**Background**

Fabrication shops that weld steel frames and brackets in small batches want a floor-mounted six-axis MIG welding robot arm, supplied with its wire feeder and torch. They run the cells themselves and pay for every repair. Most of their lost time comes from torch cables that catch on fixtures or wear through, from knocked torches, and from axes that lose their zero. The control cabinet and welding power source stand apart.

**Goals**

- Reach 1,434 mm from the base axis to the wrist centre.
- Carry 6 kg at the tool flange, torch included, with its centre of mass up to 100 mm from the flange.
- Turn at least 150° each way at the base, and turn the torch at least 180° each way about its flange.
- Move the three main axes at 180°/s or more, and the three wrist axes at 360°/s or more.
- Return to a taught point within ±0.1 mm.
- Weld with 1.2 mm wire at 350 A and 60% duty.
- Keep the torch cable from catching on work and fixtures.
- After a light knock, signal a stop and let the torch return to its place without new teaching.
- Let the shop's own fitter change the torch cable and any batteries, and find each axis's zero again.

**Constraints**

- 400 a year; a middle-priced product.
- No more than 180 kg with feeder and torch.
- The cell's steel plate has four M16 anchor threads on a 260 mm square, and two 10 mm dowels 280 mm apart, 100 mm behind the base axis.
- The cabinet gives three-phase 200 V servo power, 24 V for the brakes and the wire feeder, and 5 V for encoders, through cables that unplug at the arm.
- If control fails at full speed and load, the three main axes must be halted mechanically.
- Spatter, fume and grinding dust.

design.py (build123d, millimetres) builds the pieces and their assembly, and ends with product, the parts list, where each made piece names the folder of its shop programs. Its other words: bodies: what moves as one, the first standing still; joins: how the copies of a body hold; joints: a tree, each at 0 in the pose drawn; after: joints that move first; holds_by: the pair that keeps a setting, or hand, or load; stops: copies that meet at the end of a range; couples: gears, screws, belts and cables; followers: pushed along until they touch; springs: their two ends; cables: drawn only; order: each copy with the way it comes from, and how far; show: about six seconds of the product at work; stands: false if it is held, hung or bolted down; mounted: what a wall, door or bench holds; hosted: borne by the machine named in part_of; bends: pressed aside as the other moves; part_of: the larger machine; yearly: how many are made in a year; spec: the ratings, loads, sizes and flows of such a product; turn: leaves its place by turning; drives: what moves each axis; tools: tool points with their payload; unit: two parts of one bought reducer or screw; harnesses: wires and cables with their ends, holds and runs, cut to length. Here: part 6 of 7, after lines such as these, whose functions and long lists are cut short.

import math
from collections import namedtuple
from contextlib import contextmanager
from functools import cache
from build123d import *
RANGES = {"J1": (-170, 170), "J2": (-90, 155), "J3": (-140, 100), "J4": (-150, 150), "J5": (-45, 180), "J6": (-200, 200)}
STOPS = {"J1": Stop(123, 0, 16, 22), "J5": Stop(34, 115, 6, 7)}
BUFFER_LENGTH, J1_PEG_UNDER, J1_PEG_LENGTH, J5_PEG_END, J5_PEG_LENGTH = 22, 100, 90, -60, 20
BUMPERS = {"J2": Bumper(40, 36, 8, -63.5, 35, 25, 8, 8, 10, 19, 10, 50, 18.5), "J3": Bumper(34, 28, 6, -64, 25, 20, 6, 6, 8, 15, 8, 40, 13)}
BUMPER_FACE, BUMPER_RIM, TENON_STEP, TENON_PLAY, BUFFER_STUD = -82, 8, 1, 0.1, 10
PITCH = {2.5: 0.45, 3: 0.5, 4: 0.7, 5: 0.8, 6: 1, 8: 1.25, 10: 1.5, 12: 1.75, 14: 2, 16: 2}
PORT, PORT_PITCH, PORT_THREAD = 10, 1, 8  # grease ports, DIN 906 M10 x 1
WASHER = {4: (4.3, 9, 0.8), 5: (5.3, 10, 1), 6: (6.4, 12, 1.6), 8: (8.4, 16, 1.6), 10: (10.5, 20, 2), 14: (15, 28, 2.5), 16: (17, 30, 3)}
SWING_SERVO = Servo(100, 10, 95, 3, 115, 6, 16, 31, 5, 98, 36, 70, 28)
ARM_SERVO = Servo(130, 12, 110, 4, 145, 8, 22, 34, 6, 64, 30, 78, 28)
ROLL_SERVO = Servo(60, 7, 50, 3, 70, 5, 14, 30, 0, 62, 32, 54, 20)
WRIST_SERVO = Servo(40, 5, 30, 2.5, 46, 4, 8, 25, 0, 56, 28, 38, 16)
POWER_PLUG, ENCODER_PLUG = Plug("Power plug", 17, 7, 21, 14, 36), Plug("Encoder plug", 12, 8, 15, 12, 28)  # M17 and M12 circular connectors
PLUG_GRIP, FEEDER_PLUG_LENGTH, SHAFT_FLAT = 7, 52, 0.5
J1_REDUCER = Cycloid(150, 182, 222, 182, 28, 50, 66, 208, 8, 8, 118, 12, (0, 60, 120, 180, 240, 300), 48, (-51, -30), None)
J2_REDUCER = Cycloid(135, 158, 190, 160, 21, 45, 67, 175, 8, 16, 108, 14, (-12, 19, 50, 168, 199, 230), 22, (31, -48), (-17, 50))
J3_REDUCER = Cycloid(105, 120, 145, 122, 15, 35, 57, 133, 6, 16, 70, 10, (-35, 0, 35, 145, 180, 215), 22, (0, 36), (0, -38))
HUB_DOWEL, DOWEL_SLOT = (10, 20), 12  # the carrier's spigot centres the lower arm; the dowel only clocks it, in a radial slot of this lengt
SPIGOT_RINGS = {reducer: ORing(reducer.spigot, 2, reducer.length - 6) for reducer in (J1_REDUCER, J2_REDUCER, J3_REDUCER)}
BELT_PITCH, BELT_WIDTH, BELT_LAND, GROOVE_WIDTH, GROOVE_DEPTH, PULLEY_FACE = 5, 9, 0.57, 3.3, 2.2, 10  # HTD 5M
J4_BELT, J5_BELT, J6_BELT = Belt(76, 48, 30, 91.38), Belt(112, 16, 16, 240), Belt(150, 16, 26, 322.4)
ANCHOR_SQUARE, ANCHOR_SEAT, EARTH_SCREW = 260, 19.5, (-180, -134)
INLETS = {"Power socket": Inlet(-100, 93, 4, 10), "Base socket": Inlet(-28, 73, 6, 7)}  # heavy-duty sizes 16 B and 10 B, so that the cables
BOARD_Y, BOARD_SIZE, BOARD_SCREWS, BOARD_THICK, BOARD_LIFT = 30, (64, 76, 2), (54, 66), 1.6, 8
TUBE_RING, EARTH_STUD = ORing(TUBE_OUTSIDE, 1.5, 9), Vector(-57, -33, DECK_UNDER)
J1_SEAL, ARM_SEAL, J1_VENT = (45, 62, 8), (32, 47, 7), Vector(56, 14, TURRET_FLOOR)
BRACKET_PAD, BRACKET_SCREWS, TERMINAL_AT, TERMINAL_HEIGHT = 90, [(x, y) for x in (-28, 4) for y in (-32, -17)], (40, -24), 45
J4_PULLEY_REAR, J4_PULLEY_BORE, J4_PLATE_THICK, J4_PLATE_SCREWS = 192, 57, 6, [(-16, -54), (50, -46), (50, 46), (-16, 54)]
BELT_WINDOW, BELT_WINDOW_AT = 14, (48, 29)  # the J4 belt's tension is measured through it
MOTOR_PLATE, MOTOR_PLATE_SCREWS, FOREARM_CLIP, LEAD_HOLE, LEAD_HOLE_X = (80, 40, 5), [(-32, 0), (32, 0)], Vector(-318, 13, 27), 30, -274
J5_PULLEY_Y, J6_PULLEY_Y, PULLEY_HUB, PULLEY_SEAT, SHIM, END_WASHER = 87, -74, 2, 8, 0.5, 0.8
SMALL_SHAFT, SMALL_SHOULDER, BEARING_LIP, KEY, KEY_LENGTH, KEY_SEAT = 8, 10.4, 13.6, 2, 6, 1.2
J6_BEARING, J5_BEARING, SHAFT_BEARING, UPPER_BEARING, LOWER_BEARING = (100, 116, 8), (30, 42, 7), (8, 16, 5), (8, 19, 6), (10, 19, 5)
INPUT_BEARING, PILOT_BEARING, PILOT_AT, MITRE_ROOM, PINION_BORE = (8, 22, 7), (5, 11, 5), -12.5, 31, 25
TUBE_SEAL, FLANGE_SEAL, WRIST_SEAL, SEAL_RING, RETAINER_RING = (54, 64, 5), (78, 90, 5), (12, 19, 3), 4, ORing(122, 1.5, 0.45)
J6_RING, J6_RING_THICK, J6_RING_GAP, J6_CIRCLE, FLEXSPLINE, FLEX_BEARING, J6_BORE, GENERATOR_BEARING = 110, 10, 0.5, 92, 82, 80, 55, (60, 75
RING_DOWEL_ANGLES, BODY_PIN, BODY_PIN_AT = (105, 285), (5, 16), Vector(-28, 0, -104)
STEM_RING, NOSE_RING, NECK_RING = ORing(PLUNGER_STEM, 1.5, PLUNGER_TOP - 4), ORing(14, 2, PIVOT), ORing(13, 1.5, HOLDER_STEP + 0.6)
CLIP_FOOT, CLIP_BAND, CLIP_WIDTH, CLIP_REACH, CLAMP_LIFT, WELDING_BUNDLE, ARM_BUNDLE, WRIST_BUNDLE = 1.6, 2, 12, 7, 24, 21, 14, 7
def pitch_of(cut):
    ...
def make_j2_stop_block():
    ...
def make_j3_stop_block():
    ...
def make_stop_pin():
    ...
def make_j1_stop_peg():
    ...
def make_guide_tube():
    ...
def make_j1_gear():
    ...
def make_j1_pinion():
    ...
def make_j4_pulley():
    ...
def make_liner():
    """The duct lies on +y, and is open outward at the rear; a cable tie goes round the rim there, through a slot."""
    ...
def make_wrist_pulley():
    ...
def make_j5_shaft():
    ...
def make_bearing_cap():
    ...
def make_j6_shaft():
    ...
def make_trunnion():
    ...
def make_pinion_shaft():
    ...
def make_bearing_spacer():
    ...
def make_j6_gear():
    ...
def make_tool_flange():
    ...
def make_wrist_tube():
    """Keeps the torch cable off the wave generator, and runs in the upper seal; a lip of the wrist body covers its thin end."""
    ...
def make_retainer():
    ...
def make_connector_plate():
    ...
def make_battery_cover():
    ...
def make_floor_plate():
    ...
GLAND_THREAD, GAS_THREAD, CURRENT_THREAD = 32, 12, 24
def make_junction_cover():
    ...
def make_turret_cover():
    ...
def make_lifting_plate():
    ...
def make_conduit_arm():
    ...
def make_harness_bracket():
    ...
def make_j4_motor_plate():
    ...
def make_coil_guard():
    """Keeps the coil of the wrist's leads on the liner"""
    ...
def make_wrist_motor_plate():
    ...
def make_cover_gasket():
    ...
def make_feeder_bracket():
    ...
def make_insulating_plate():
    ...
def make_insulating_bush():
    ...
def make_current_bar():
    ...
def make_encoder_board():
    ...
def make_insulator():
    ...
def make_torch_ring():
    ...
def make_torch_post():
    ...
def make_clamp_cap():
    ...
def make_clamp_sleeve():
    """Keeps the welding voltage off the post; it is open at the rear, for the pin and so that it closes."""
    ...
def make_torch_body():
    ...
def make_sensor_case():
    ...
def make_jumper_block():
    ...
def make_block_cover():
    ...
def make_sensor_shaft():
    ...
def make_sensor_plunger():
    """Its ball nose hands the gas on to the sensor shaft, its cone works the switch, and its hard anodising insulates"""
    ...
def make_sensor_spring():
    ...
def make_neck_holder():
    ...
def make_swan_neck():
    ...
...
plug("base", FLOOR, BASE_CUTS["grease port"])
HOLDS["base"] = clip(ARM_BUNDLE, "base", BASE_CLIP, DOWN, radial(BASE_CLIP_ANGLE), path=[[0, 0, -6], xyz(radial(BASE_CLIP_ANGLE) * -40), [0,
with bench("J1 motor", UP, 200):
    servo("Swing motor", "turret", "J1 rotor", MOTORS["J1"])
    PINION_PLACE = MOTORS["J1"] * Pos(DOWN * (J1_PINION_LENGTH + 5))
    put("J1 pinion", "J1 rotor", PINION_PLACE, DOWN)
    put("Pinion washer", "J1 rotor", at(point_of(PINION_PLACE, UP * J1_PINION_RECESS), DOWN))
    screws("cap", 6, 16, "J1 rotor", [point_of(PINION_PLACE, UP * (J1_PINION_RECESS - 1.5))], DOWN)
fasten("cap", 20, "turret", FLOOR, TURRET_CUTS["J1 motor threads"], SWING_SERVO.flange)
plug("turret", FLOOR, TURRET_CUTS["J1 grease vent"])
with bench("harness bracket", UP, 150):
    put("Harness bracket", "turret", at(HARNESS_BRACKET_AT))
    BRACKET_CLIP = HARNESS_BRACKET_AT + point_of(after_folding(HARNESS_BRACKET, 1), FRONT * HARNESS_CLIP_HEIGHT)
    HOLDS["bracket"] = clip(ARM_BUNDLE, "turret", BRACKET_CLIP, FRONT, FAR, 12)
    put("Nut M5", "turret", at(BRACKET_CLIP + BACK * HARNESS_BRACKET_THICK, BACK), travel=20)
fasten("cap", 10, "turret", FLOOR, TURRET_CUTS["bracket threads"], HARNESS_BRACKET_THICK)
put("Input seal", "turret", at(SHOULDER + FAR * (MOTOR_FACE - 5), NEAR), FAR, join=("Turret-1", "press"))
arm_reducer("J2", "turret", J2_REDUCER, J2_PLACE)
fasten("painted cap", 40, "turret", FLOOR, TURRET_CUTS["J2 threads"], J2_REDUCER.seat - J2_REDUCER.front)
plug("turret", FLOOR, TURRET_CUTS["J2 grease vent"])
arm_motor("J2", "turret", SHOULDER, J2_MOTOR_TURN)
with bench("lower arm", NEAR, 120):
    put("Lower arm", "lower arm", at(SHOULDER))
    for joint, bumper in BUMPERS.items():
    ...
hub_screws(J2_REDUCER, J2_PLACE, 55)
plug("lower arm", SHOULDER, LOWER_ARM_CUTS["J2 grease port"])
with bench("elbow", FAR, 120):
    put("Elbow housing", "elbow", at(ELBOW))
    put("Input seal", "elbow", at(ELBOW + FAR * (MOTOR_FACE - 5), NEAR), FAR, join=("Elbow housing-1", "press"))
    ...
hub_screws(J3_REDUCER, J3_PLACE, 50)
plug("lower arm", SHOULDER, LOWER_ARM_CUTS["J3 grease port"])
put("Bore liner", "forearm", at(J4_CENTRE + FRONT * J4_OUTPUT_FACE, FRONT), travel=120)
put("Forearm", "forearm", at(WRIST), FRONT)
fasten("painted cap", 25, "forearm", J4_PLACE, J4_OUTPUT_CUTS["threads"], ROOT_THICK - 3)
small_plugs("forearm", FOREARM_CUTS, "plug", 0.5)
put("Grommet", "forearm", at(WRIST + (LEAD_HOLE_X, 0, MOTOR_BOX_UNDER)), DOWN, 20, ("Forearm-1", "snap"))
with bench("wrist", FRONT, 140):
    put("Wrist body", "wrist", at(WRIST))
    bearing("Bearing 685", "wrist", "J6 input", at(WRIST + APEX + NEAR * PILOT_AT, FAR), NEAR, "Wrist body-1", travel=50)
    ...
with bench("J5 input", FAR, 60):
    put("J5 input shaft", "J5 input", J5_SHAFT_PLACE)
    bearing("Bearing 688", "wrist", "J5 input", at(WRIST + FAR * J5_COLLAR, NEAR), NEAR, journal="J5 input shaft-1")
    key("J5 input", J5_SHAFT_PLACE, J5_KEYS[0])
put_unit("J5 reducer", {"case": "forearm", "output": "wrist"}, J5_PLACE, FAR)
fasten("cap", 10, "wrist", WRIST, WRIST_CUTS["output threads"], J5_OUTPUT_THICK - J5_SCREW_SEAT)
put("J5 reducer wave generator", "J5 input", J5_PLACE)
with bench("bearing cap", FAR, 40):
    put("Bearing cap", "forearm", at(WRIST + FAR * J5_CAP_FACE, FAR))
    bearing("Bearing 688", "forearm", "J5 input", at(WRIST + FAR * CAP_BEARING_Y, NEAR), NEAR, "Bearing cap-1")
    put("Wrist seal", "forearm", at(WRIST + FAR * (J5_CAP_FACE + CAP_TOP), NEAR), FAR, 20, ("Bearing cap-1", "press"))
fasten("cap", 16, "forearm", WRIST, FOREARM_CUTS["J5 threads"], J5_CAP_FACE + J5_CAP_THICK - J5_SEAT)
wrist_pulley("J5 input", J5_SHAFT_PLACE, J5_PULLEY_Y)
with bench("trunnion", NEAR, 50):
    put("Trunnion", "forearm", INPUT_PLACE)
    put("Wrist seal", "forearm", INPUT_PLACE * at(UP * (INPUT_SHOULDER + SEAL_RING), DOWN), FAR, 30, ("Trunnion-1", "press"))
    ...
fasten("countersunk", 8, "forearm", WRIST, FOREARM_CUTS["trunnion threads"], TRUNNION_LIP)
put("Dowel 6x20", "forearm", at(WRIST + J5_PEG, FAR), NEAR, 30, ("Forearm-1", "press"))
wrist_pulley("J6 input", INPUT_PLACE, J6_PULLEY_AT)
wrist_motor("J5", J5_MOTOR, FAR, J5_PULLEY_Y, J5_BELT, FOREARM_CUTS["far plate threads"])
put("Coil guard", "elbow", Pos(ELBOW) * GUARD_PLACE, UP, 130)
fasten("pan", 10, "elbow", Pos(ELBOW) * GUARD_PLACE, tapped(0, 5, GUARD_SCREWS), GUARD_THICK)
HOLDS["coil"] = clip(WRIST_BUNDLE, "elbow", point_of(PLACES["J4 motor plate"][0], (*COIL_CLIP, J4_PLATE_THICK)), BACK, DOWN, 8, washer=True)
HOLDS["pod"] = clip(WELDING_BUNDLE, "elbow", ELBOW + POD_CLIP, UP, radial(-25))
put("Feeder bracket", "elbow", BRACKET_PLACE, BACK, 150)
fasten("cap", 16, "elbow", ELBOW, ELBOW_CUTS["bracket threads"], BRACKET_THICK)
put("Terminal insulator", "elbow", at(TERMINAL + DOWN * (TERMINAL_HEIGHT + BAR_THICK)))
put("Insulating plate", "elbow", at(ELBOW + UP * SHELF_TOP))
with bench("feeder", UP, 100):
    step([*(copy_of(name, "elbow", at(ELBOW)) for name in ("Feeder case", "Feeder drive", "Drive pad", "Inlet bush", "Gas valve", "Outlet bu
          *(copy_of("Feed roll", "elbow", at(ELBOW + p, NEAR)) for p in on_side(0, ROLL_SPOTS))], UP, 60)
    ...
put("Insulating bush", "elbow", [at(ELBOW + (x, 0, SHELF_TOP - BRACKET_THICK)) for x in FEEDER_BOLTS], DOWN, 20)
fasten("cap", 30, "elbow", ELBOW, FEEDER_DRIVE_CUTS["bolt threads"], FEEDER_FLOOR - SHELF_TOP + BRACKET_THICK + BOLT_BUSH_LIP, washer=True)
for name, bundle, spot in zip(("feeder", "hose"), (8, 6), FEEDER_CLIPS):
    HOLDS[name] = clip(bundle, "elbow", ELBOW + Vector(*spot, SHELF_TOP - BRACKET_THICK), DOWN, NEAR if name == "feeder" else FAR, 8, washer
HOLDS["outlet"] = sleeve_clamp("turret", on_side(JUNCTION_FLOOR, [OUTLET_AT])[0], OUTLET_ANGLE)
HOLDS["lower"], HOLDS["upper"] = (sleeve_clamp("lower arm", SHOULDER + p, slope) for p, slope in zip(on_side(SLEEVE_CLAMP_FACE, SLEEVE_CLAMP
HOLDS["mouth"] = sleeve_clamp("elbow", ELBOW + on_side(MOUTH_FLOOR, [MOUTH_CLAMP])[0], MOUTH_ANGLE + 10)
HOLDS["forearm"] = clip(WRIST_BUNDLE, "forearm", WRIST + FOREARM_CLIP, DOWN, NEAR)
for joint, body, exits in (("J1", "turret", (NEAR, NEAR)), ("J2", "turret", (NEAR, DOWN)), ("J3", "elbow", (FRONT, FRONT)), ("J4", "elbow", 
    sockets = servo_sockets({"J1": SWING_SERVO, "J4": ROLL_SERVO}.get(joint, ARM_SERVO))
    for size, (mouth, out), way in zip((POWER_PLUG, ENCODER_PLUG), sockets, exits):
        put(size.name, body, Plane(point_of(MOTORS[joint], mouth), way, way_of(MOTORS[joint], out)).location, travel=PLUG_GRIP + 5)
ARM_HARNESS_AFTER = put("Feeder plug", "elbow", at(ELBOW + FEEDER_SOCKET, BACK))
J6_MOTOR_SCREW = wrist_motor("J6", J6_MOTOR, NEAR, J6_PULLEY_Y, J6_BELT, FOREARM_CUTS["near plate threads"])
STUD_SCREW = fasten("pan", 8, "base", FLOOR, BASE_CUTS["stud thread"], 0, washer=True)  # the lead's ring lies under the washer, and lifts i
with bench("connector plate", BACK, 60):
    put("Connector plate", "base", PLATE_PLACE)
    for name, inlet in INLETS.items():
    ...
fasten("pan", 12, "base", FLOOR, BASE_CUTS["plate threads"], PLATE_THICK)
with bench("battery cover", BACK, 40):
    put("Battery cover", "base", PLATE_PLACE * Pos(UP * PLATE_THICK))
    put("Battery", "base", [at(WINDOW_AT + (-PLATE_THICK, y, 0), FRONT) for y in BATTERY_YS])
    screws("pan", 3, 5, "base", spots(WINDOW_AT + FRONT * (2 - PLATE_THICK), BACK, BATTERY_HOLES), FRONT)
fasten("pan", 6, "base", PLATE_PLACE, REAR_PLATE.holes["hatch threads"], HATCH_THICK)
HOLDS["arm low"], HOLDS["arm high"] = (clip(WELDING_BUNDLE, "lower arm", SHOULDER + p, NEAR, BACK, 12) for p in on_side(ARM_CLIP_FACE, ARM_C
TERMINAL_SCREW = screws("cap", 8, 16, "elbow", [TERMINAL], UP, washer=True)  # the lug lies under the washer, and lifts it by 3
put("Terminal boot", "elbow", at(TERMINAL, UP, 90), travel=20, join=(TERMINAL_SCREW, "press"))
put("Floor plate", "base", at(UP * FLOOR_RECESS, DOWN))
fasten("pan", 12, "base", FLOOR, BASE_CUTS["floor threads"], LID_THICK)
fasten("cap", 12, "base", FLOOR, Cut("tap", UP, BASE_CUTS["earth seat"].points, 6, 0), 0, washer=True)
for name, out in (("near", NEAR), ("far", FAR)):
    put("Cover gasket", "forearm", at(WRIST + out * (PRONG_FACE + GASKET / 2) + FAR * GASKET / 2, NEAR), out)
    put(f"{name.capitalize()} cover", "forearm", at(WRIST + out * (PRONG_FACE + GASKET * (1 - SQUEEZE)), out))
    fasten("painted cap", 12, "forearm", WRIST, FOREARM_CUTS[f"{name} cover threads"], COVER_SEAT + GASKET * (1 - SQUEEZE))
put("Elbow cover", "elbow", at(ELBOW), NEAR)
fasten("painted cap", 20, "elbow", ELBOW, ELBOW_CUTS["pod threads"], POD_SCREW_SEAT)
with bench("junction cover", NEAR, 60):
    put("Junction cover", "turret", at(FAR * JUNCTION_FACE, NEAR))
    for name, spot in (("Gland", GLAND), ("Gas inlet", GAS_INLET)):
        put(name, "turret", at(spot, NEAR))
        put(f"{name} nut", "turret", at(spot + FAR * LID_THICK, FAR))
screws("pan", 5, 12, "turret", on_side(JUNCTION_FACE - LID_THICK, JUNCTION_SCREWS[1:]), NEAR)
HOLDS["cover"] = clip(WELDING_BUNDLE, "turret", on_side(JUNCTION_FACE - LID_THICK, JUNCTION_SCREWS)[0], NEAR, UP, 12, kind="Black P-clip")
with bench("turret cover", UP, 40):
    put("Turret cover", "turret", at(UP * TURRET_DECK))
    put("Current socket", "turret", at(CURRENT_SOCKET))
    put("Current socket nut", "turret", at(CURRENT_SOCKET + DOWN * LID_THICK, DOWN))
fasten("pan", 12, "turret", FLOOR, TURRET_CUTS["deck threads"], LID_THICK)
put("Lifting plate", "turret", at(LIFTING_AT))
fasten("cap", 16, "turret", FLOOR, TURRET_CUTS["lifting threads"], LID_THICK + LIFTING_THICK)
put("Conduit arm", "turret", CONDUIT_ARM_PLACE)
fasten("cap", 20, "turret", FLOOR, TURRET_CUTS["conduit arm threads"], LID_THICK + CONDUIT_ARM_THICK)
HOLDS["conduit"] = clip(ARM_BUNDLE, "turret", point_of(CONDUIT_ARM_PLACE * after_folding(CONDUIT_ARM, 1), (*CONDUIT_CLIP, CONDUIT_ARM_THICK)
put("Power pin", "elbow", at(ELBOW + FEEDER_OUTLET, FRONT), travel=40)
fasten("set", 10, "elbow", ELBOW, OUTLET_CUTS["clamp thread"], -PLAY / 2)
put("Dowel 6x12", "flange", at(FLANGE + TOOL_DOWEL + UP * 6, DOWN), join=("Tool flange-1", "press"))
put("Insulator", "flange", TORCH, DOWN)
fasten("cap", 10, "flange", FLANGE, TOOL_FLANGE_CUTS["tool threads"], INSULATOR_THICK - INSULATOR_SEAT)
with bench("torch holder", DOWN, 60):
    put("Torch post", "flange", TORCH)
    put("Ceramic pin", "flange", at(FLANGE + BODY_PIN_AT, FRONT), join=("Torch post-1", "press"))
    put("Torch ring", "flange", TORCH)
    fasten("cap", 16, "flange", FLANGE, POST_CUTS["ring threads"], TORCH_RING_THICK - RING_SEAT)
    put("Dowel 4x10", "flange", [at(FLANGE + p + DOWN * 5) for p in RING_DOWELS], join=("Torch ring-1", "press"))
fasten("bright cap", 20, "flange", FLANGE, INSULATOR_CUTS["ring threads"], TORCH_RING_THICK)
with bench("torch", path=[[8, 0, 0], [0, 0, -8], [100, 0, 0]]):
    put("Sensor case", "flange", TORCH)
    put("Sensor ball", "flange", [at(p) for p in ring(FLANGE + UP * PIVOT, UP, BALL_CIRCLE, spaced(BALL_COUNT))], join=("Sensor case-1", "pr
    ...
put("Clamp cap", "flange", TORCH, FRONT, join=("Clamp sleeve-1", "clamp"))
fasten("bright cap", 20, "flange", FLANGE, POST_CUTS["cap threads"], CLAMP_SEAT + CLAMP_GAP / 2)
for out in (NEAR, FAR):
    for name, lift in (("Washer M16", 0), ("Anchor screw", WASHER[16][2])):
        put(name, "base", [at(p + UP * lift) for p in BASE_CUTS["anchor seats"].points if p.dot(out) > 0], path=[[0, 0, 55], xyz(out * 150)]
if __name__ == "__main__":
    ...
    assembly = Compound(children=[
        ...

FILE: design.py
        *[place * part for part in [make_guide_tube()] for place in PLACES["Guide tube"]],  # Guide tube
        *[place * part for part in [make_j1_gear()] for place in PLACES["J1 gear"]],  # J1 gear
        *[place * part for part in [make_j1_pinion()] for place in PLACES["J1 pinion"]],  # J1 pinion
        *[place * part for part in [make_j4_pulley()] for place in PLACES["J4 pulley"]],  # J4 pulley
        *[place * part for part in [make_liner()] for place in PLACES["Bore liner"]],  # Bore liner
        *[place * part for part in [make_coil_guard()] for place in PLACES["Coil guard"]],  # Coil guard
        *[place * part for part in [make_wrist_pulley()] for place in PLACES["Wrist pulley"]],  # Wrist pulley
        *[place * part for part in [make_j5_shaft()] for place in PLACES["J5 input shaft"]],  # J5 input shaft
        *[place * part for part in [make_bearing_cap()] for place in PLACES["Bearing cap"]],  # Bearing cap
        *[place * part for part in [make_j6_shaft()] for place in PLACES["J6 input shaft"]],  # J6 input shaft
        *[place * part for part in [make_trunnion()] for place in PLACES["Trunnion"]],  # Trunnion
        *[place * part for part in [make_pinion_shaft()] for place in PLACES["Pinion shaft"]],  # Pinion shaft
        *[place * part for part in [make_bearing_spacer()] for place in PLACES["Bearing spacer"]],  # Bearing spacer
        *[place * part for part in [make_j6_gear()] for place in PLACES["J6 gear"]],  # J6 gear
        *[place * part for part in [make_tool_flange()] for place in PLACES["Tool flange"]],  # Tool flange
        *[place * part for part in [make_retainer()] for place in PLACES["Retainer"]],  # Retainer
        *[place * part for part in [make_connector_plate()] for place in PLACES["Connector plate"]],  # Connector plate
        *[place * part for part in [make_floor_plate()] for place in PLACES["Floor plate"]],  # Floor plate
        *[place * part for part in [make_junction_cover()] for place in PLACES["Junction cover"]],  # Junction cover
        *[place * part for part in [make_turret_cover()] for place in PLACES["Turret cover"]],  # Turret cover
        *[place * part for part in [make_lifting_plate()] for place in PLACES["Lifting plate"]],  # Lifting plate
        *[place * part for part in [make_conduit_arm()] for place in PLACES["Conduit arm"]],  # Conduit arm
        *[place * part for part in [make_harness_bracket()] for place in PLACES["Harness bracket"]],  # Harness bracket
        *[place * part for part in [make_j4_motor_plate()] for place in PLACES["J4 motor plate"]],  # J4 motor plate
        *[place * part for part in [make_wrist_motor_plate()] for place in PLACES["Wrist motor plate"]],  # Wrist motor plate
        *[place * part for part in [make_cover_gasket()] for place in PLACES["Cover gasket"]],  # Cover gasket
        *[place * part for part in [make_feeder_bracket()] for place in PLACES["Feeder bracket"]],  # Feeder bracket
        *[place * part for part in [make_current_bar()] for place in PLACES["Current bar"]],  # Current bar
        *[place * part for part in [make_encoder_board()] for place in PLACES["Encoder board"]],  # Encoder board
        *[place * part for part in [make_insulator()] for place in PLACES["Insulator"]],  # Insulator
        *[place * part for part in [make_torch_ring()] for place in PLACES["Torch ring"]],  # Torch ring
        *[place * part for part in [make_torch_post()] for place in PLACES["Torch post"]],  # Torch post
        *[place * part for part in [make_clamp_cap()] for place in PLACES["Clamp cap"]],  # Clamp cap
        *[place * part for part in [make_clamp_sleeve()] for place in PLACES["Clamp sleeve"]],  # Clamp sleeve
        *[place * part for part in [make_torch_body()] for place in PLACES["Torch body"]],  # Torch body
        *[place * part for part in [make_sensor_case()] for place in PLACES["Sensor case"]],  # Sensor case
        *[place * part for part in [make_jumper_block()] for place in PLACES["Jumper block"]],  # Jumper block
        *[place * part for part in [make_block_cover()] for place in PLACES["Block cover"]],  # Block cover
        *[place * part for part in [make_sensor_shaft()] for place in PLACES["Sensor shaft"]],  # Sensor shaft
        *[place * part for part in [make_sensor_plunger()] for place in PLACES["Sensor plunger"]],  # Sensor plunger
        *[place * part for part in [make_sensor_spring()] for place in PLACES["Sensor spring"]],  # Sensor spring
        *[place * part for part in [make_neck_holder()] for place in PLACES["Neck holder"]],  # Neck holder
        *[place * part for part in [make_swan_neck()] for place in PLACES["Swan neck"]],  # Swan neck
        *[place * part for part in [make_tip_holder()] for place in PLACES["Tip holder"]],  # Tip holder
        *[place * part for part in [make_nozzle()] for place in PLACES["Nozzle"]],  # Nozzle
        *[place * part for part in [make_j2_stop_block()] for place in PLACES["J2 stop block"]],  # J2 stop block
        *[place * part for part in [make_j3_stop_block()] for place in PLACES["J3 stop block"]],  # J3 stop block
        *[place * part for part in [make_stop_pin()] for place in PLACES["Stop pin"]],  # Stop pin
        *[place * part for part in [make_insulating_plate()] for place in PLACES["Insulating plate"]],  # Insulating plate
        *[place * part for part in [make_insulating_bush()] for place in PLACES["Insulating bush"]],  # Insulating bush
        *[place * part for part in [make_wrist_tube()] for place in PLACES["Wrist tube"]],  # Wrist tube
        *[place * part for part in [make_battery_cover()] for place in PLACES["Battery cover"]],  # Battery cover
        *[place * part for part in [make_j1_stop_peg()] for place in PLACES["J1 stop peg"]],  # J1 stop peg
        *[place * part for part in [make_stator(SWING_SERVO)] for place in PLACES["Swing motor stator"]],  # Swing motor stator
        *[place * part for part in [make_rotor(SWING_SERVO)] for place in PLACES["Swing motor rotor"]],  # Swing motor rotor
        *[place * part for part in [make_brake(SWING_SERVO)] for place in PLACES["Swing motor brake"]],  # Swing motor brake
        *[place * part for part in [make_encoder(SWING_SERVO)] for place in PLACES["Swing motor encoder"]],  # Swing motor encoder
        *[place * part for part in [make_stator(ARM_SERVO)] for place in PLACES["Arm motor stator"]],  # Arm motor stator
        *[place * part for part in [make_rotor(ARM_SERVO)] for place in PLACES["Arm motor rotor"]],  # Arm motor rotor
        *[place * part for part in [make_brake(ARM_SERVO)] for place in PLACES["Arm motor brake"]],  # Arm motor brake
        *[place * part for part in [make_encoder(ARM_SERVO)] for place in PLACES["Arm motor encoder"]],  # Arm motor encoder
        *[place * part for part in [make_stator(ROLL_SERVO)] for place in PLACES["Roll motor stator"]],  # Roll motor stator
        *[place * part for part in [make_rotor(ROLL_SERVO)] for place in PLACES["Roll motor rotor"]],  # Roll motor rotor
        *[place * part for part in [make_brake(ROLL_SERVO)] for place in PLACES["Roll motor brake"]],  # Roll motor brake
        *[place * part for part in [make_encoder(ROLL_SERVO)] for place in PLACES["Roll motor encoder"]],  # Roll motor encoder
        *[place * part for part in [make_stator(WRIST_SERVO)] for place in PLACES["Wrist motor stator"]],  # Wrist motor stator
        *[place * part for part in [make_rotor(WRIST_SERVO)] for place in PLACES["Wrist motor rotor"]],  # Wrist motor rotor
        *[place * part for part in [make_brake(WRIST_SERVO)] for place in PLACES["Wrist motor brake"]],  # Wrist motor brake
        *[place * part for part in [make_encoder(WRIST_SERVO)] for place in PLACES["Wrist motor encoder"]],  # Wrist motor encoder
        *[place * part for part in [make_cycloid_case(J1_REDUCER)] for place in PLACES["J1 reducer case"]],  # J1 reducer case
        *[place * part for part in [make_cycloid_carrier(J1_REDUCER)] for place in PLACES["J1 reducer carrier"]],  # J1 reducer carrier
        *[place * part for part in [make_j1_input()] for place in PLACES["J1 reducer input sleeve"]],  # J1 reducer input sleeve
        *[place * part for part in [make_cycloid_case(J2_REDUCER)] for place in PLACES["J2 reducer case"]],  # J2 reducer case
        *[place * part for part in [make_cycloid_carrier(J2_REDUCER)] for place in PLACES["J2 reducer carrier"]],  # J2 reducer carrier
        *[place * part for part in [make_input_gear()] for place in PLACES["J2 reducer input gear"]],  # J2 reducer input gear
        *[place * part for part in [make_cycloid_case(J3_REDUCER)] for place in PLACES["J3 reducer case"]],  # J3 reducer case
        *[place * part for part in [make_cycloid_carrier(J3_REDUCER)] for place in PLACES["J3 reducer carrier"]],  # J3 reducer carrier
        *[place * part for part in [make_input_gear()] for place in PLACES["J3 reducer input gear"]],  # J3 reducer input gear
        *[place * part for part in [make_j4_case()] for place in PLACES["J4 reducer case"]],  # J4 reducer case
        *[place * part for part in [make_j4_output()] for place in PLACES["J4 reducer output"]],  # J4 reducer output
        *[place * part for part in [make_j4_generator()] for place in PLACES["J4 reducer wave generator"]],  # J4 reducer wave generator
        *[place * part for part in [make_j5_case()] for place in PLACES["J5 reducer case"]],  # J5 reducer case
        *[place * part for part in [make_j5_output()] for place in PLACES["J5 reducer output"]],  # J5 reducer output
        *[place * part for part in [make_j5_generator()] for place in PLACES["J5 reducer wave generator"]],  # J5 reducer wave generator
        *[place * part for part in [make_j6_ring()] for place in PLACES["J6 reducer fixed ring"]],  # J6 reducer fixed ring
        *[place * part for part in [make_j6_output()] for place in PLACES["J6 reducer output ring"]],  # J6 reducer output ring
        *[place * part for part in [make_j6_flexspline()] for place in PLACES["J6 reducer flexspline"]],  # J6 reducer flexspline
        *[place * part for part in [make_j6_generator()] for place in PLACES["J6 reducer wave generator"]],  # J6 reducer wave generator
        *[place * part for part in [make_bearing_ring(SHAFT_BEARING, 10.6, outer=True)] for place in PLACES["Bearing 688 outer ring"]],  # Bearing 688 outer ring
        *[place * part for part in [make_bearing_ring(SHAFT_BEARING, 10.6, outer=False)] for place in PLACES["Bearing 688 inner ring"]],  # Bearing 688 inner ring
        *[place * part for part in [make_bearing_ring(INPUT_BEARING, 12.5, outer=True)] for place in PLACES["Bearing 608 outer ring"]],  # Bearing 608 outer ring
        *[place * part for part in [make_bearing_ring(INPUT_BEARING, 12.5, outer=False)] for place in PLACES["Bearing 608 inner ring"]],  # Bearing 608 inner ring
        *[place * part for part in [make_bearing_ring(PILOT_BEARING, 6.9, outer=True)] for place in PLACES["Bearing 685 outer ring"]],  # Bearing 685 outer ring
        *[place * part for part in [make_bearing_ring(PILOT_BEARING, 6.9, outer=False)] for place in PLACES["Bearing 685 inner ring"]],  # Bearing 685 inner ring
        *[place * part for part in [make_bearing_ring(UPPER_BEARING, 11.5, outer=True)] for place in PLACES["Bearing 698 outer ring"]],  # Bearing 698 outer ring
        *[place * part for part in [make_bearing_ring(UPPER_BEARING, 11.5, outer=False)] for place in PLACES["Bearing 698 inner ring"]],  # Bearing 698 inner ring
        *[place * part for part in [make_bearing_ring(LOWER_BEARING, 12.9, outer=True)] for place in PLACES["Bearing 6800 outer ring"]],  # Bearing 6800 outer ring
        *[place * part for part in [make_bearing_ring(LOWER_BEARING, 12.9, outer=False)] for place in PLACES["Bearing 6800 inner ring"]],  # Bearing 6800 inner ring
        *[place * part for part in [make_bearing_ring(J5_BEARING, 34.5, outer=True)] for place in PLACES["J5 bearing outer ring"]],  # J5 bearing outer ring
        *[place * part for part in [make_bearing_ring(J5_BEARING, 34.5, outer=False)] for place in PLACES["J5 bearing inner ring"]],  # J5 bearing inner ring
        *[place * part for part in [make_bearing_ring(J6_BEARING, 108, outer=True)] for place in PLACES["J6 bearing outer ring"]],  # J6 bearing outer ring
        *[place * part for part in [make_bearing_ring(J6_BEARING, 108, outer=False)] for place in PLACES["J6 bearing inner ring"]],  # J6 bearing inner ring
        *[place * part for part in [make_bearing_ring(GENERATOR_BEARING, 66, outer=True)] for place in PLACES["Generator bearing outer ring"]],  # Generator bearing outer ring
        *[place * part for part in [make_bearing_ring(GENERATOR_BEARING, 66, outer=False)] for place in PLACES["Generator bearing inner ring"]],  # Generator bearing inner ring
        *[place * part for part in [make_seal(*J1_SEAL)] for place in PLACES["J1 seal"]],  # J1 seal
        *[place * part for part in [make_seal(*ARM_SEAL)] for place in PLACES["Input seal"]],  # Input seal
        *[place * part for part in [make_seal(*TUBE_SEAL)] for place in PLACES["Tube seal"]],  # Tube seal
        *[place * part for part in [make_seal(*FLANGE_SEAL)] for place in PLACES["Flange seal"]],  # Flange seal
        *[place * part for part in [make_seal(*WRIST_SEAL)] for place in PLACES["Wrist seal"]],  # Wrist seal
        *[place * part for part in [make_motor_pulley(J4_BELT.driver, ROLL_SERVO.shaft, flanges=1)] for place in PLACES["Motor pulley 30T"]],  # Motor pulley 30T
        *[place * part for part in [make_motor_pulley(J5_BELT.driver, WRIST_SERVO.shaft)] for place in PLACES["Motor pulley 16T"]],  # Motor pulley 16T
        *[place * part for part in [make_motor_pulley(J6_BELT.driver, WRIST_SERVO.shaft)] for place in PLACES["Motor pulley 26T"]],  # Motor pulley 26T
        *[place * part for part in [make_belt(J4_BELT)] for place in PLACES["J4 belt"]],  # J4 belt
        *[place * part for part in [make_belt(J5_BELT)] for place in PLACES["J5 belt"]],  # J5 belt
        *[place * part for part in [make_belt(J6_BELT)] for place in PLACES["J6 belt"]],  # J6 belt
        *[place * part for part in [make_mitre_gear()] for place in PLACES["Mitre gear"]],  # Mitre gear
        *[place * part for part in [make_key()] for place in PLACES["Key"]],  # Key
        *[place * part for part in [make_washer(SMALL_SHAFT + 0.1, 10, SHIM)] for place in PLACES["Shim"]],  # Shim
        *[place * part for part in [make_seal_ring()] for place in PLACES["Seal ring"]],  # Seal ring
        *[place * part for part in [make_washer(3.7, 11, END_WASHER)] for place in PLACES["End washer"]],  # End washer
        *[place * part for part in [make_washer(6.4, 20, 1.5)] for place in PLACES["Pinion washer"]],  # Pinion washer
        *[place * part for part in [make_grease_plug()] for place in PLACES["Grease plug"]],  # Grease plug
        *[place * part for part in [make_anchor_screw()] for place in PLACES["Anchor screw"]],  # Anchor screw
        *[place * part for part in [make_dowel(6, 12)] for place in PLACES["Dowel 6x12"]],  # Dowel 6x12
        *[place * part for part in [make_dowel(STOPS["J5"].peg, J5_PEG_LENGTH)] for place in PLACES["Dowel 6x20"]],  # Dowel 6x20
        *[place * part for part in [make_dowel(*HUB_DOWEL)] for place in PLACES["Dowel 10x20"]],  # Dowel 10x20
        *[place * part for part in [make_dowel(4, 10)] for place in PLACES["Dowel 4x10"]],  # Dowel 4x10
        *[place * part for part in [make_dowel(3, 5)] for place in PLACES["Dowel 3x5"]],  # Dowel 3x5
        *[place * part for part in [make_dowel(3, 10)] for place in PLACES["Dowel 3x10"]],  # Dowel 3x10
        *[place * part for part in [make_dowel(*BODY_PIN)] for place in PLACES["Ceramic pin"]],  # Ceramic pin
        *[place * part for part in [make_buffer(STOPS["J1"])] for place in PLACES["J1 buffer"]],  # J1 buffer
        *[place * part for part in [make_stop_buffer(BUMPERS["J2"])] for place in PLACES["J2 buffer"]],  # J2 buffer
        *[place * part for part in [make_stop_buffer(BUMPERS["J3"])] for place in PLACES["J3 buffer"]],  # J3 buffer
        *[place * part for part in [make_grommet(LEAD_HOLE - 5, LEAD_HOLE, 5)] for place in PLACES["Grommet"]],  # Grommet
        *[place * part for part in [make_grommet(0, BELT_WINDOW, J4_PLATE_THICK)] for place in PLACES["Window plug"]],  # Window plug
        *[place * part for part in [make_p_clip(6)] for place in PLACES["P-clip 6"]],  # P-clip 6
        *[place * part for part in [make_p_clip(WRIST_BUNDLE)] for place in PLACES["P-clip 7"]],  # P-clip 7
        *[place * part for part in [make_p_clip(8)] for place in PLACES["P-clip 8"]],  # P-clip 8
        *[place * part for part in [make_p_clip(14)] for place in PLACES["P-clip 14"]],  # P-clip 14
        *[place * part for part in [make_p_clip(WELDING_BUNDLE)] for place in PLACES["P-clip 21"]],  # P-clip 21
        *[place * part for part in [make_p_clip(WELDING_BUNDLE)] for place in PLACES["Black P-clip 21"]],  # Black P-clip 21
        *[place * part for part in [make_sleeve_clamp()] for place in PLACES["Sleeve clamp"]],  # Sleeve clamp
        *[place * part for part in [make_board_standoff()] for place in PLACES["Board standoff"]],  # Board standoff
        *[place * part for part in [make_heavy_duty_socket(INLETS["Base socket"])] for place in PLACES["Base socket"]],  # Base socket
        *[place * part for part in [make_heavy_duty_socket(INLETS["Power socket"])] for place in PLACES["Power socket"]],  # Power socket
        *[place * part for part in [make_battery()] for place in PLACES["Battery"]],  # Battery
        *[place * part for part in [make_gland()] for place in PLACES["Gland"]],  # Gland
        *[place * part for part in [make_lock_nut(GLAND_THREAD, 38)] for place in PLACES["Gland nut"]],  # Gland nut
        *[place * part for part in [make_gas_inlet()] for place in PLACES["Gas inlet"]],  # Gas inlet
        *[place * part for part in [make_lock_nut(GAS_THREAD, 17)] for place in PLACES["Gas inlet nut"]],  # Gas inlet nut
        *[place * part for part in [make_current_socket()] for place in PLACES["Current socket"]],  # Current socket
        *[place * part for part in [make_lock_nut(CURRENT_THREAD, 30)] for place in PLACES["Current socket nut"]],  # Current socket nut
        *[place * part for part in [make_terminal_insulator()] for place in PLACES["Terminal insulator"]],  # Terminal insulator
        *[place * part for part in [make_screw_cap()] for place in PLACES["Screw cap"]],  # Screw cap

        *[place * part for part in [make_terminal_boot()] for place in PLACES["Terminal boot"]],  # Terminal boot
        *[place * part for part in [make_angled_plug(POWER_PLUG)] for place in PLACES["Power plug"]],  # Power plug
        *[place * part for part in [make_angled_plug(ENCODER_PLUG)] for place in PLACES["Encoder plug"]],  # Encoder plug
        *[place * part for part in [make_feeder_plug()] for place in PLACES["Feeder plug"]],  # Feeder plug
        *[place * part for part in [make_feeder_case()] for place in PLACES["Feeder case"]],  # Feeder case
        *[place * part for part in [make_feeder_drive()] for place in PLACES["Feeder drive"]],  # Feeder drive
        *[place * part for part in [make_drive_pad()] for place in PLACES["Drive pad"]],  # Drive pad
        *[place * part for part in [make_inlet_bush()] for place in PLACES["Inlet bush"]],  # Inlet bush
        *[place * part for part in [make_gas_valve()] for place in PLACES["Gas valve"]],  # Gas valve
        *[place * part for part in [make_outlet_bush()] for place in PLACES["Outlet bush"]],  # Outlet bush
        *[place * part for part in [make_feeder_outlet()] for place in PLACES["Feeder outlet"]],  # Feeder outlet
        *[place * part for part in [make_feed_roll()] for place in PLACES["Feed roll"]],  # Feed roll
        *[place * part for part in [make_cable_nut()] for place in PLACES["Cable nut"]],  # Cable nut
        *[place * part for part in [make_cable_end()] for place in PLACES["Cable end"]],  # Cable end
        *[place * part for part in [make_power_pin()] for place in PLACES["Power pin"]],  # Power pin
        *[place * part for part in [make_collision_switch()] for place in PLACES["Collision switch"]],  # Collision switch
        *[place * part for part in [make_switch_pin()] for place in PLACES["Switch pin"]],  # Switch pin
        *[place * part for part in [make_ball()] for place in PLACES["Sensor ball"]],  # Sensor ball
        *[place * part for part in [make_boot()] for place in PLACES["Boot"]],  # Boot
        *[place * part for part in [make_boot_ring()] for place in PLACES["Boot ring"]],  # Boot ring
        *[place * part for part in [make_boot_band()] for place in PLACES["Boot band"]],  # Boot band
        *[place * part for part in [make_jumper_lug()] for place in PLACES["Jumper lug"]],  # Jumper lug
        *[place * part for part in [make_neck_sleeve()] for place in PLACES["Neck sleeve"]],  # Neck sleeve
        *[place * part for part in [make_body_sleeve()] for place in PLACES["Body sleeve"]],  # Body sleeve
        *[place * part for part in [make_collar_sleeve()] for place in PLACES["Collar sleeve"]],  # Collar sleeve
        *[place * part for part in [make_nozzle_bush()] for place in PLACES["Nozzle bush"]],  # Nozzle bush
        *[place * part for part in [make_contact_tip()] for place in PLACES["Contact tip"]],  # Contact tip
        *[place * part for part in [make_o_ring(SPIGOT_RINGS[J1_REDUCER])] for place in PLACES["J1 O-ring"]],  # J1 O-ring
        *[place * part for part in [make_o_ring(TUBE_RING)] for place in PLACES["Tube O-ring"]],  # Tube O-ring
        *[place * part for part in [make_o_ring(SPIGOT_RINGS[J2_REDUCER])] for place in PLACES["J2 O-ring"]],  # J2 O-ring
        *[place * part for part in [make_o_ring(SPIGOT_RINGS[J3_REDUCER])] for place in PLACES["J3 O-ring"]],  # J3 O-ring
        *[place * part for part in [make_o_ring(RETAINER_RING)] for place in PLACES["Retainer O-ring"]],  # Retainer O-ring
        *[place * part for part in [make_o_ring(STEM_RING)] for place in PLACES["Stub O-ring"]],  # Stub O-ring
        *[place * part for part in [make_o_ring(NOSE_RING)] for place in PLACES["Nose O-ring"]],  # Nose O-ring
        *[place * part for part in [make_o_ring(NECK_RING)] for place in PLACES["Neck O-ring"]],  # Neck O-ring
        *[place * part for part in [make_nut_m5()] for place in PLACES["Nut M5"]],  # Nut M5
        *[place * part for part in [make_washer(*WASHER[4])] for place in PLACES["Washer M4"]],  # Washer M4
        *[place * part for part in [make_washer(*WASHER[5])] for place in PLACES["Washer M5"]],  # Washer M5
        *[place * part for part in [make_washer(*WASHER[6])] for place in PLACES["Washer M6"]],  # Washer M6
        *[place * part for part in [make_washer(*WASHER[8])] for place in PLACES["Washer M8"]],  # Washer M8
        *[place * part for part in [make_washer(*WASHER[10])] for place in PLACES["Washer M10"]],  # Washer M10
        *[place * part for part in [make_washer(*WASHER[16])] for place in PLACES["Washer M16"]],  # Washer M16
        *[place * part for part in [make_washer(*WASHER[10])] for place in PLACES["Painted washer M10"]],  # Painted washer M10
        *[place * part for part in [make_washer(*WASHER[14])] for place in PLACES["Painted washer M14"]],  # Painted washer M14
        *[place * part for part in [make_cap_screw(5, 16)] for place in PLACES["Cap screw M5x16"]],  # Cap screw M5x16
        *[place * part for part in [make_cap_screw(8, 35)] for place in PLACES["Cap screw M8x35"]],  # Cap screw M8x35
        *[place * part for part in [make_cap_screw(8, 50)] for place in PLACES["Cap screw M8x50"]],  # Cap screw M8x50
        *[place * part for part in [make_cap_screw(12, 35)] for place in PLACES["Cap screw M12x35"]],  # Cap screw M12x35
        *[place * part for part in [make_cap_screw(4, 12)] for place in PLACES["Cap screw M4x12"]],  # Cap screw M4x12
        *[place * part for part in [make_pan_screw(5, 10)] for place in PLACES["Pan screw M5x10"]],  # Pan screw M5x10
        *[place * part for part in [make_cap_screw(6, 16)] for place in PLACES["Cap screw M6x16"]],  # Cap screw M6x16
        *[place * part for part in [make_cap_screw(6, 20)] for place in PLACES["Cap screw M6x20"]],  # Cap screw M6x20
        *[place * part for part in [make_cap_screw(6, 40)] for place in PLACES["Cap screw M6x40"]],  # Cap screw M6x40
        *[place * part for part in [make_pan_screw(5, 12)] for place in PLACES["Pan screw M5x12"]],  # Pan screw M5x12
        *[place * part for part in [make_cap_screw(5, 10)] for place in PLACES["Cap screw M5x10"]],  # Cap screw M5x10
        *[place * part for part in [make_cap_screw(8, 40)] for place in PLACES["Painted cap screw M8x40"]],  # Painted cap screw M8x40
        *[place * part for part in [make_cap_screw(6, 50)] for place in PLACES["Cap screw M6x50"]],  # Cap screw M6x50
        *[place * part for part in [make_cap_screw(8, 25)] for place in PLACES["Cap screw M8x25"]],  # Cap screw M8x25
        *[place * part for part in [make_cap_screw(14, 55)] for place in PLACES["Painted cap screw M14x55"]],  # Painted cap screw M14x55
        *[place * part for part in [make_cap_screw(6, 30)] for place in PLACES["Painted cap screw M6x30"]],  # Painted cap screw M6x30
        *[place * part for part in [make_cap_screw(3, 20)] for place in PLACES["Cap screw M3x20"]],  # Cap screw M3x20
        *[place * part for part in [make_cap_screw(4, 16)] for place in PLACES["Cap screw M4x16"]],  # Cap screw M4x16
        *[place * part for part in [make_cap_screw(5, 12)] for place in PLACES["Cap screw M5x12"]],  # Cap screw M5x12
        *[place * part for part in [make_set_screw(4, 6)] for place in PLACES["Set screw M4x6"]],  # Set screw M4x6
        *[place * part for part in [make_cap_screw(10, 50)] for place in PLACES["Painted cap screw M10x50"]],  # Painted cap screw M10x50
        *[place * part for part in [make_cap_screw(10, 60)] for place in PLACES["Painted cap screw M10x60"]],  # Painted cap screw M10x60
        *[place * part for part in [make_set_screw(4, 8)] for place in PLACES["Set screw M4x8"]],  # Set screw M4x8
        *[place * part for part in [make_cap_screw(3, 8)] for place in PLACES["Cap screw M3x8"]],  # Cap screw M3x8
        *[place * part for part in [make_cap_screw(3, 12)] for place in PLACES["Cap screw M3x12"]],  # Cap screw M3x12
        *[place * part for part in [make_cap_screw(3, 16)] for place in PLACES["Cap screw M3x16"]],  # Cap screw M3x16
        *[place * part for part in [make_countersunk_screw(4, 12)] for place in PLACES["Countersunk screw M4x12"]],  # Countersunk screw M4x12
        *[place * part for part in [make_countersunk_screw(3, 8)] for place in PLACES["Countersunk screw M3x8"]],  # Countersunk screw M3x8
        *[place * part for part in [make_cap_screw(4, 6)] for place in PLACES["Cap screw M4x6"]],  # Cap screw M4x6
        *[place * part for part in [make_cap_screw(4, 10)] for place in PLACES["Cap screw M4x10"]],  # Cap screw M4x10
        *[place * part for part in [make_cap_screw(8, 16)] for place in PLACES["Cap screw M8x16"]],  # Cap screw M8x16
        *[place * part for part in [make_cap_screw(10, 30)] for place in PLACES["Cap screw M10x30"]],  # Cap screw M10x30
        *[place * part for part in [make_pan_screw(5, 8)] for place in PLACES["Pan screw M5x8"]],  # Pan screw M5x8
        *[place * part for part in [make_pan_screw(4, 8)] for place in PLACES["Pan screw M4x8"]],  # Pan screw M4x8
        *[place * part for part in [make_pan_screw(3, 8)] for place in PLACES["Pan screw M3x8"]],  # Pan screw M3x8
        *[place * part for part in [make_pan_screw(3, 5)] for place in PLACES["Pan screw M3x5"]],  # Pan screw M3x5
        *[place * part for part in [make_pan_screw(3, 6)] for place in PLACES["Pan screw M3x6"]],  # Pan screw M3x6
        *[place * part for part in [make_cap_screw(6, 12)] for place in PLACES["Cap screw M6x12"]],  # Cap screw M6x12
        *[place * part for part in [make_cap_screw(4, 12)] for place in PLACES["Painted cap screw M4x12"]],  # Painted cap screw M4x12
        *[place * part for part in [make_cap_screw(4, 20)] for place in PLACES["Painted cap screw M4x20"]],  # Painted cap screw M4x20
        *[place * part for part in [make_cap_screw(4, 20)] for place in PLACES["Bright cap screw M4x20"]],  # Bright cap screw M4x20
        *[place * part for part in [make_countersunk_screw(4, 10)] for place in PLACES["Bright countersunk screw M4x10"]],  # Bright countersunk screw M4x10
        *[place * part for part in [make_cap_screw(5, 20)] for place in PLACES["Bright cap screw M5x20"]],  # Bright cap screw M5x20
        *[place * part for part in [make_set_screw(8, 10)] for place in PLACES["Set screw M8x10"]],  # Set screw M8x10
        *[place * part for part in [make_cap_screw(5, 16)] for place in PLACES["Bright cap screw M5x16"]],  # Bright cap screw M5x16
        *[place * part for part in [make_cap_screw(6, 12)] for place in PLACES["Bright cap screw M6x12"]],  # Bright cap screw M6x12
        *[place * part for part in [make_pan_screw(2.5, 6)] for place in PLACES["Pan screw M2.5x6"]],  # Pan screw M2.5x6
        *[place * part for part in [make_cap_screw(4, 16)] for place in PLACES["Bright cap screw M4x16"]],  # Bright cap screw M4x16
        *[place * part for part in [make_set_screw(5, 8)] for place in PLACES["Bright set screw M5x8"]],  # Bright set screw M5x8
        *[place * part for part in [make_cap_screw(5, 25)] for place in PLACES["Painted cap screw M5x25"]],  # Painted cap screw M5x25
        *[place * part for part in [make_set_screw(6, 6)] for place in PLACES["Painted set screw M6x6"]],  # Painted set screw M6x6
    ])


def made(name, material, finish, **more):
    return {name: {"folder": name.lower().replace(" ", "_"), "material": material, "finish": finish, **more}}


def bought(sold_as, material, finish, grams, *threads):
    return {"bought": sold_as, "material": material, "finish": finish, "grams": grams, **({"threads": [t for group in threads for t in group]} if any(threads) else {})}


def tapped_holes(cuts):
    return [{"male": False, "d": cut.size, "pitch": pitch_of(cut), "from": xyz(p), "to": xyz(p - cut.up * cut.depth)} for cut in cuts.values() if cut.kind == "tap" for p in cut.points]


def thread(male, d, start, end, pitch=None):
    return [{"male": male, "d": d, "pitch": pitch or PITCH[d], "from": [0, 0, start], "to": [0, 0, end]}]


def socket_thread(size, mouth, out):
    return [{"male": True, "d": size.thread, "pitch": 1, "from": xyz(mouth - out * (PLUG_GRIP + 2)), "to": xyz(mouth)}]


def servo_pieces(name, servo, rating, grams, option=""):
    sold_as = f"AC servo motor {servo.square} flange, 200 V {rating} at 3000 rpm, 6000 rpm at most, with {option}24 V brake and 17-bit absolute encoder"
    power, signal = ([] if servo is WRIST_SERVO else socket_thread(size, *socket) for size, socket in zip((POWER_PLUG, ENCODER_PLUG), servo_sockets(servo)))
    parts = (("stator", "aluminium", "black paint", tapped_holes(stator_cuts(servo))), ("rotor", "steel", "steel", tapped_holes(rotor_cuts(servo))),
             ("brake", "steel", "black paint", power), ("encoder", "PA6", "black plastic", signal))
    return {f"{name} {part}": bought(sold_as, material, finish, weight, threads) for (part, material, finish, threads), weight in zip(parts, grams)}


def reducer_pieces(joint, sold_as, parts, case="steel"):
    return {f"{joint} reducer {part}": bought(sold_as, "steel", case if part == "case" else "steel", grams, tapped_holes(cuts)) for part, (grams, cuts) in parts.items()}


def bearing_pieces(name, sold_as):
    return {f"{name} {part} ring": {"bought": sold_as, "material": "steel", "finish": "steel"} for part in ("outer", "inner")}


def hinge(name, on, moves, point, axis):
    return {"name": name, "type": "hinge", "on": on, "moves": moves, "at": xyz(point), "axis": xyz(axis), **({"range": list(RANGES[name])} if name in RANGES else {})}


def drive(joint, motor, number, rated, peak, speed, **more):
    return {"joint": joint, "by": [f"{motor} stator-{number}", f"{motor} rotor-{number}"], "rated": rated, "peak": peak, "speed": speed, "brake": True, **more}


BLUE, BLACK, ZINC, ANODISED = "#2a8fe8 paint", "black paint", "zinc steel", "aluminium"
# The foundry solution-treats and ages the aluminium links to T6 before they are machined
IRON, CAST_ALUMINIUM, ALUMINIUM, STEEL, GEAR_STEEL, BRASS = "ductile iron", "aluminium A356", "aluminium 6061-T6", "mild steel S235", "alloy steel 42CrMo4", "brass C360"
FEEDER = "robot wire feeder, four rolls, 24 V 80 W gear motor with encoder and gas valve"
CABLE_ENDS = "end fittings of a 350 A robot torch cable: insulated end with union nut M24 x 1.5 in a moulded insulating case, PEEK lock screw, and 16 mm power pin"
SWITCH = "precision plunger switch M8 x 1, insulated, 24 V, normally closed, opens at 0.3 of its 2 mm stroke"

product = {
    "name": "Six-axis hollow-wrist MIG welding robot",
    "yearly": 400,
    "pieces": {
        **made("Base", IRON, BLUE), **made("Turret", IRON, BLUE), **made("Lower arm", CAST_ALUMINIUM, BLUE), **made("Elbow housing", CAST_ALUMINIUM, BLUE),
        **made("Elbow cover", CAST_ALUMINIUM, BLUE), **made("Forearm", CAST_ALUMINIUM, BLUE), **made("Near cover", CAST_ALUMINIUM, BLUE),
        **made("Far cover", CAST_ALUMINIUM, BLUE), **made("Wrist body", CAST_ALUMINIUM, BLUE),
        **made("Guide tube", "steel C45", "blackened steel"), **made("J1 gear", GEAR_STEEL, "steel"), **made("J1 pinion", GEAR_STEEL, "steel"),
        **made("J4 pulley", ALUMINIUM, ANODISED), **made("Bore liner", "PA12", "black plastic"), **made("Wrist pulley", ALUMINIUM, ANODISED),
        **made("J5 input shaft", GEAR_STEEL, "steel"), **made("Bearing cap", ALUMINIUM, ANODISED), **made("J6 input shaft", GEAR_STEEL, "steel"),
        **made("Trunnion", "steel C45", "steel"), **made("Pinion shaft", GEAR_STEEL, "steel"), **made("Bearing spacer", "steel C45", "steel"),
        **made("J6 gear", GEAR_STEEL, "steel"), **made("Tool flange", "steel C45", "blackened steel"), **made("Retainer", STEEL, "blackened steel"),
        **made("Connector plate", STEEL, BLACK), **made("Floor plate", STEEL, ZINC), **made("Junction cover", STEEL, BLACK), **made("Turret cover", STEEL, "light grey paint"),
        **made("Lifting plate", STEEL, BLACK), **made("Conduit arm", STEEL, BLACK), **made("Harness bracket", STEEL, ZINC), **made("J4 motor plate", STEEL, BLACK),
        **made("Wrist motor plate", STEEL, ZINC), **made("Cover gasket", "rubber NBR", "black rubber"), **made("Feeder bracket", STEEL, BLACK),
        **made("Current bar", "copper", BLACK), **made("Encoder board", "FR4", "green"),
        **made("Insulator", "phenolic laminate", "light grey plastic"), **made("Torch ring", ALUMINIUM, ANODISED), **made("Torch post", ALUMINIUM, ANODISED),
        **made("Clamp cap", ALUMINIUM, ANODISED), **made("Torch body", BRASS, "brass"), **made("Sensor case", BRASS, "nickel"), **made("Jumper block", BRASS, "nickel"),
        **made("Sensor shaft", "case-hardening steel 16MnCr5", "blackened steel"), **made("Sensor spring", "spring steel", "steel"), **made("Neck holder", BRASS, "brass"),
        **made("Swan neck", "copper", "copper"), **made("Tip holder", BRASS, "brass"), **made("Nozzle", "copper", "nickel"),
        **made("Sensor plunger", ALUMINIUM, ANODISED), **made("Clamp sleeve", "phenolic laminate", "black plastic"), **made("Block cover", STEEL, "nickel"),
        **made("J2 stop block", "steel C45", "blackened steel"), **made("J3 stop block", "steel C45", "blackened steel"), **made("Stop pin", "steel C45", BLUE),
        **made("Insulating plate", "phenolic laminate", "light grey plastic"), **made("Insulating bush", "phenolic laminate", "light grey plastic"),
        **made("Wrist tube", "steel C45", "blackened steel"), **made("Battery cover", STEEL, BLACK), **made("Coil guard", STEEL, BLACK),
        **made("J1 stop peg", GEAR_STEEL, "blackened steel"),

        **servo_pieces("Swing motor", SWING_SERVO, "1 kW", (2600, 900, 800, 200), "shaft oil seal, "), **servo_pieces("Arm motor", ARM_SERVO, "1.5 kW", (3500, 1500, 1100, 200)),
        **servo_pieces("Roll motor", ROLL_SERVO, "200 W", (650, 250, 400, 80)), **servo_pieces("Wrist motor", WRIST_SERVO, "100 W", (300, 110, 200, 40)),
        **reducer_pieces("J1", "hollow cycloidal reducer 50C, 32.54:1, 490 N m", {"case": (4900, {}), "carrier": (9000, carrier_cuts(J1_REDUCER)), "input sleeve": (700, J1_INPUT_CUTS)}),
        **reducer_pieces("J2", "compact cycloidal reducer, 190 flange, 164:1, 630 N m", {"case": (3300, {}), "carrier": (5800, carrier_cuts(J2_REDUCER)), "input gear": (200, {})}, BLUE),
        **reducer_pieces("J3", "compact cycloidal reducer, 145 flange, 149:1, 290 N m", {"case": (1600, {}), "carrier": (2900, carrier_cuts(J3_REDUCER)), "input gear": (200, {})}, BLUE),
        **reducer_pieces("J4", "hollow strain wave reducer 32, 50:1, bore 55", {"case": (1300, {}), "output": (500, J4_OUTPUT_CUTS), "wave generator": (400, J4_INPUT_CUTS)}),
        **reducer_pieces("J5", "flat strain wave reducer 17, 80:1", {"case": (220, {}), "output": (180, {}), "wave generator": (60, {})}),
        **reducer_pieces("J6", "pancake strain wave reducer, component set 32, 110 x 20.5, 30:1, with hollow generator shaft, bore 55",
                         {"fixed ring": (330, {}), "output ring": (330, J6_OUTPUT_CUTS), "flexspline": (35, {}), "wave generator": (340, {})}),
        **{name: piece for size in (608, 685, 688, 698, 6800) for name, piece in bearing_pieces(f"Bearing {size}", f"BEARING {size} C3").items()},
        **bearing_pieces("J5 bearing", "thin section bearing 30 x 42 x 7, radial, sealed, 2.9 kN"), **bearing_pieces("J6 bearing", "slim crossed roller bearing 100 x 116 x 8, 7.15 kN"),
        **bearing_pieces("Generator bearing", "thin section bearing 61712, 60 x 75 x 7, radial, C3"),
        "J1 seal": bought("rotary shaft seal 45 x 62 x 8, type A, nbr", "rubber NBR", "black rubber", 18),
        "Input seal": bought("rotary shaft seal 32 x 47 x 7, type A, nbr", "rubber NBR", "black rubber", 10),
        "Tube seal": bought("rotary shaft seal 54 x 64 x 5, slim, fkm", "rubber FKM", "black rubber", 7),
        "Flange seal": bought("rotary shaft seal 78 x 90 x 5, slim, fkm", "rubber FKM", "black rubber", 12),
        "J1 buffer": bought("polyurethane buffer bush 16 x 22 x 22, 95 Shore A", "TPU", "black rubber", 5),
        **{f"{joint} buffer": bought(f"polyurethane stop buffer {size.buffer} x {size.cushion}, 95 Shore A, on a steel plate with stud M{size.stud} x {BUFFER_STUD}", "TPU", "black rubber", grams,
                                     thread(True, size.stud, 0, -BUFFER_STUD)) for (joint, size), grams in zip(BUMPERS.items(), (45, 20))},
        "Grommet": bought("open grommet for a 30 hole in a 5 wall", "rubber", "black rubber", 3), "Window plug": bought("blind grommet for a 14 hole in a 6 wall", "rubber", "black rubber", 2),
        "Wrist seal": bought("rotary shaft seal 12 x 19 x 3, slim, fkm", "rubber FKM", "black rubber", 1),
        "Seal ring": bought("inner ring 8 x 12 x 4 for a shaft seal, hardened, plunge-ground, chamfered", "steel", "steel", 2),
        **{f"Motor pulley {belt.driver}T": bought(f"timing pulley HTD 5M, {belt.driver} teeth, 9 mm belt, bore {bore}", "aluminium", ANODISED, grams, tapped_holes(motor_pulley_cuts(bore)))
           for belt, bore, grams in ((J4_BELT, ROLL_SERVO.shaft, 58), (J5_BELT, WRIST_SERVO.shaft, 18), (J6_BELT, WRIST_SERVO.shaft, 44))},
        **{f"{joint} belt": bought(f"timing belt HTD {belt.teeth * BELT_PITCH}-5M-9", "rubber", "black rubber", belt.teeth // 6) for joint, belt in (("J4", J4_BELT), ("J5", J5_BELT), ("J6", J6_BELT))},
        "Mitre gear": bought("zerol mitre gear module 1, 20 teeth, bore 8 with keyway, hardened, teeth ground", "steel", "steel", 10),
        "Key": bought("parallel key DIN6885 A 2 x 2 x 6, steel C45", "steel", "steel", 0.2),
        "Shim": bought("shim ring 8 x 10 x 0.5", "steel", "steel", 0.1),
        "End washer": bought("large or penny washer ISO7093 M3.5, 11 x 0.8, zinc steel", "steel", ZINC, 0.5),
        "Pinion washer": bought("large or penny washer M6, 20 x 1.5, zinc steel", "steel", ZINC, 3),
        "Grease plug": bought("taper screw plug DIN906 M10x1, steel, hexagon socket 5", "steel", BLUE, 4, thread(True, PORT, 0, -PORT_THREAD, PORT_PITCH)),
        "Anchor screw": {**bought("floor anchor screw M16, socket head, 12.9", "steel", "blackened steel", 75, thread(True, 16, 0, -ANCHOR_SEAT - WASHER[16][2])), "hosted": True},
        **{name: {"bought": name.replace("Dowel", "ISO2338")} for name in PLACES if name.startswith("Dowel")},
        **{f"P-clip {bundle}": bought(f"cushioned steel cable clip for {bundle} mm, M5", "steel", ZINC, bundle // 2 + 2) for bundle in (6, WRIST_BUNDLE, 8, ARM_BUNDLE, WELDING_BUNDLE)},
        f"Black P-clip {WELDING_BUNDLE}": bought(f"cushioned steel cable clip for {WELDING_BUNDLE} mm, M5, black", "steel", BLACK, 12),
        "Sleeve clamp": bought("cable clamp 39 mm with M6 stud", "steel", "blackened steel", 22, thread(True, 6, 0, -9)),
        "Board standoff": bought("brass pillar M3, 8 long, tapped through", "brass", "brass", 1.4, thread(False, 3, 0, BOARD_LIFT)),
        "Power socket": bought("heavy-duty bulkhead socket size 16 B, 40 crimp contacts, 500 V 16 A", "aluminium", "grey paint", 240),
        "Base socket": bought("heavy-duty bulkhead socket size 10 B, 42 crimp contacts, 250 V 10 A", "aluminium", "grey paint", 190),
        "Battery": bought("lithium battery pack 3.6 V 2.4 Ah in a holder, with leads", "ABS", "black plastic", 26),
        "Gland": bought("cable gland M32 x 1.5 with a two-hole seal, 14 and 6 mm, nylon", "PA6", "white plastic", 27, thread(True, GLAND_THREAD, 0, -9, 1.5)),
        "Gland nut": bought("gland lock nut M32 x 1.5, nylon", "PA6", "white plastic", 3, thread(False, GLAND_THREAD, 0, 5, 1.5)),
        "Gas inlet": bought("bulkhead gas coupling M12 x 1 with 6 mm hose barb", "brass", "nickel", 32, thread(True, GAS_THREAD, 0, -9, 1)),
        "Gas inlet nut": bought("lock nut M12 x 1, brass", "brass", "brass", 6, thread(False, GAS_THREAD, 0, 5, 1)),
        "Current socket": bought("insulated welding current panel socket 50-70 mm2, 400 A", "bakelite", "black plastic", 70, thread(True, CURRENT_THREAD, 0, -10, 1.5)),
        "Current socket nut": bought("socket lock nut M24 x 1.5, nylon", "PA6", "black plastic", 3, thread(False, CURRENT_THREAD, 0, 5, 1.5)),
        "Terminal insulator": bought("standoff insulator M8, 45 high", "bakelite", "#c81e1e plastic", 80, thread(True, 8, 0, -16), thread(False, 8, TERMINAL_HEIGHT, TERMINAL_HEIGHT - 15)),
        **{size.name: bought(f"angled M{size.thread} cable plug, {size.pins} pins, with coupling nut", "brass", "nickel", grams, thread(False, size.thread, -PLUG_GRIP, 0, 1))
           for size, grams in ((POWER_PLUG, 60), (ENCODER_PLUG, 25))},
        "Feeder plug": bought("straight M17 cable plug, 9 pins, with coupling nut", "PA6", "black plastic", 25, thread(False, POWER_PLUG.thread, -PLUG_GRIP, 0, 1)),
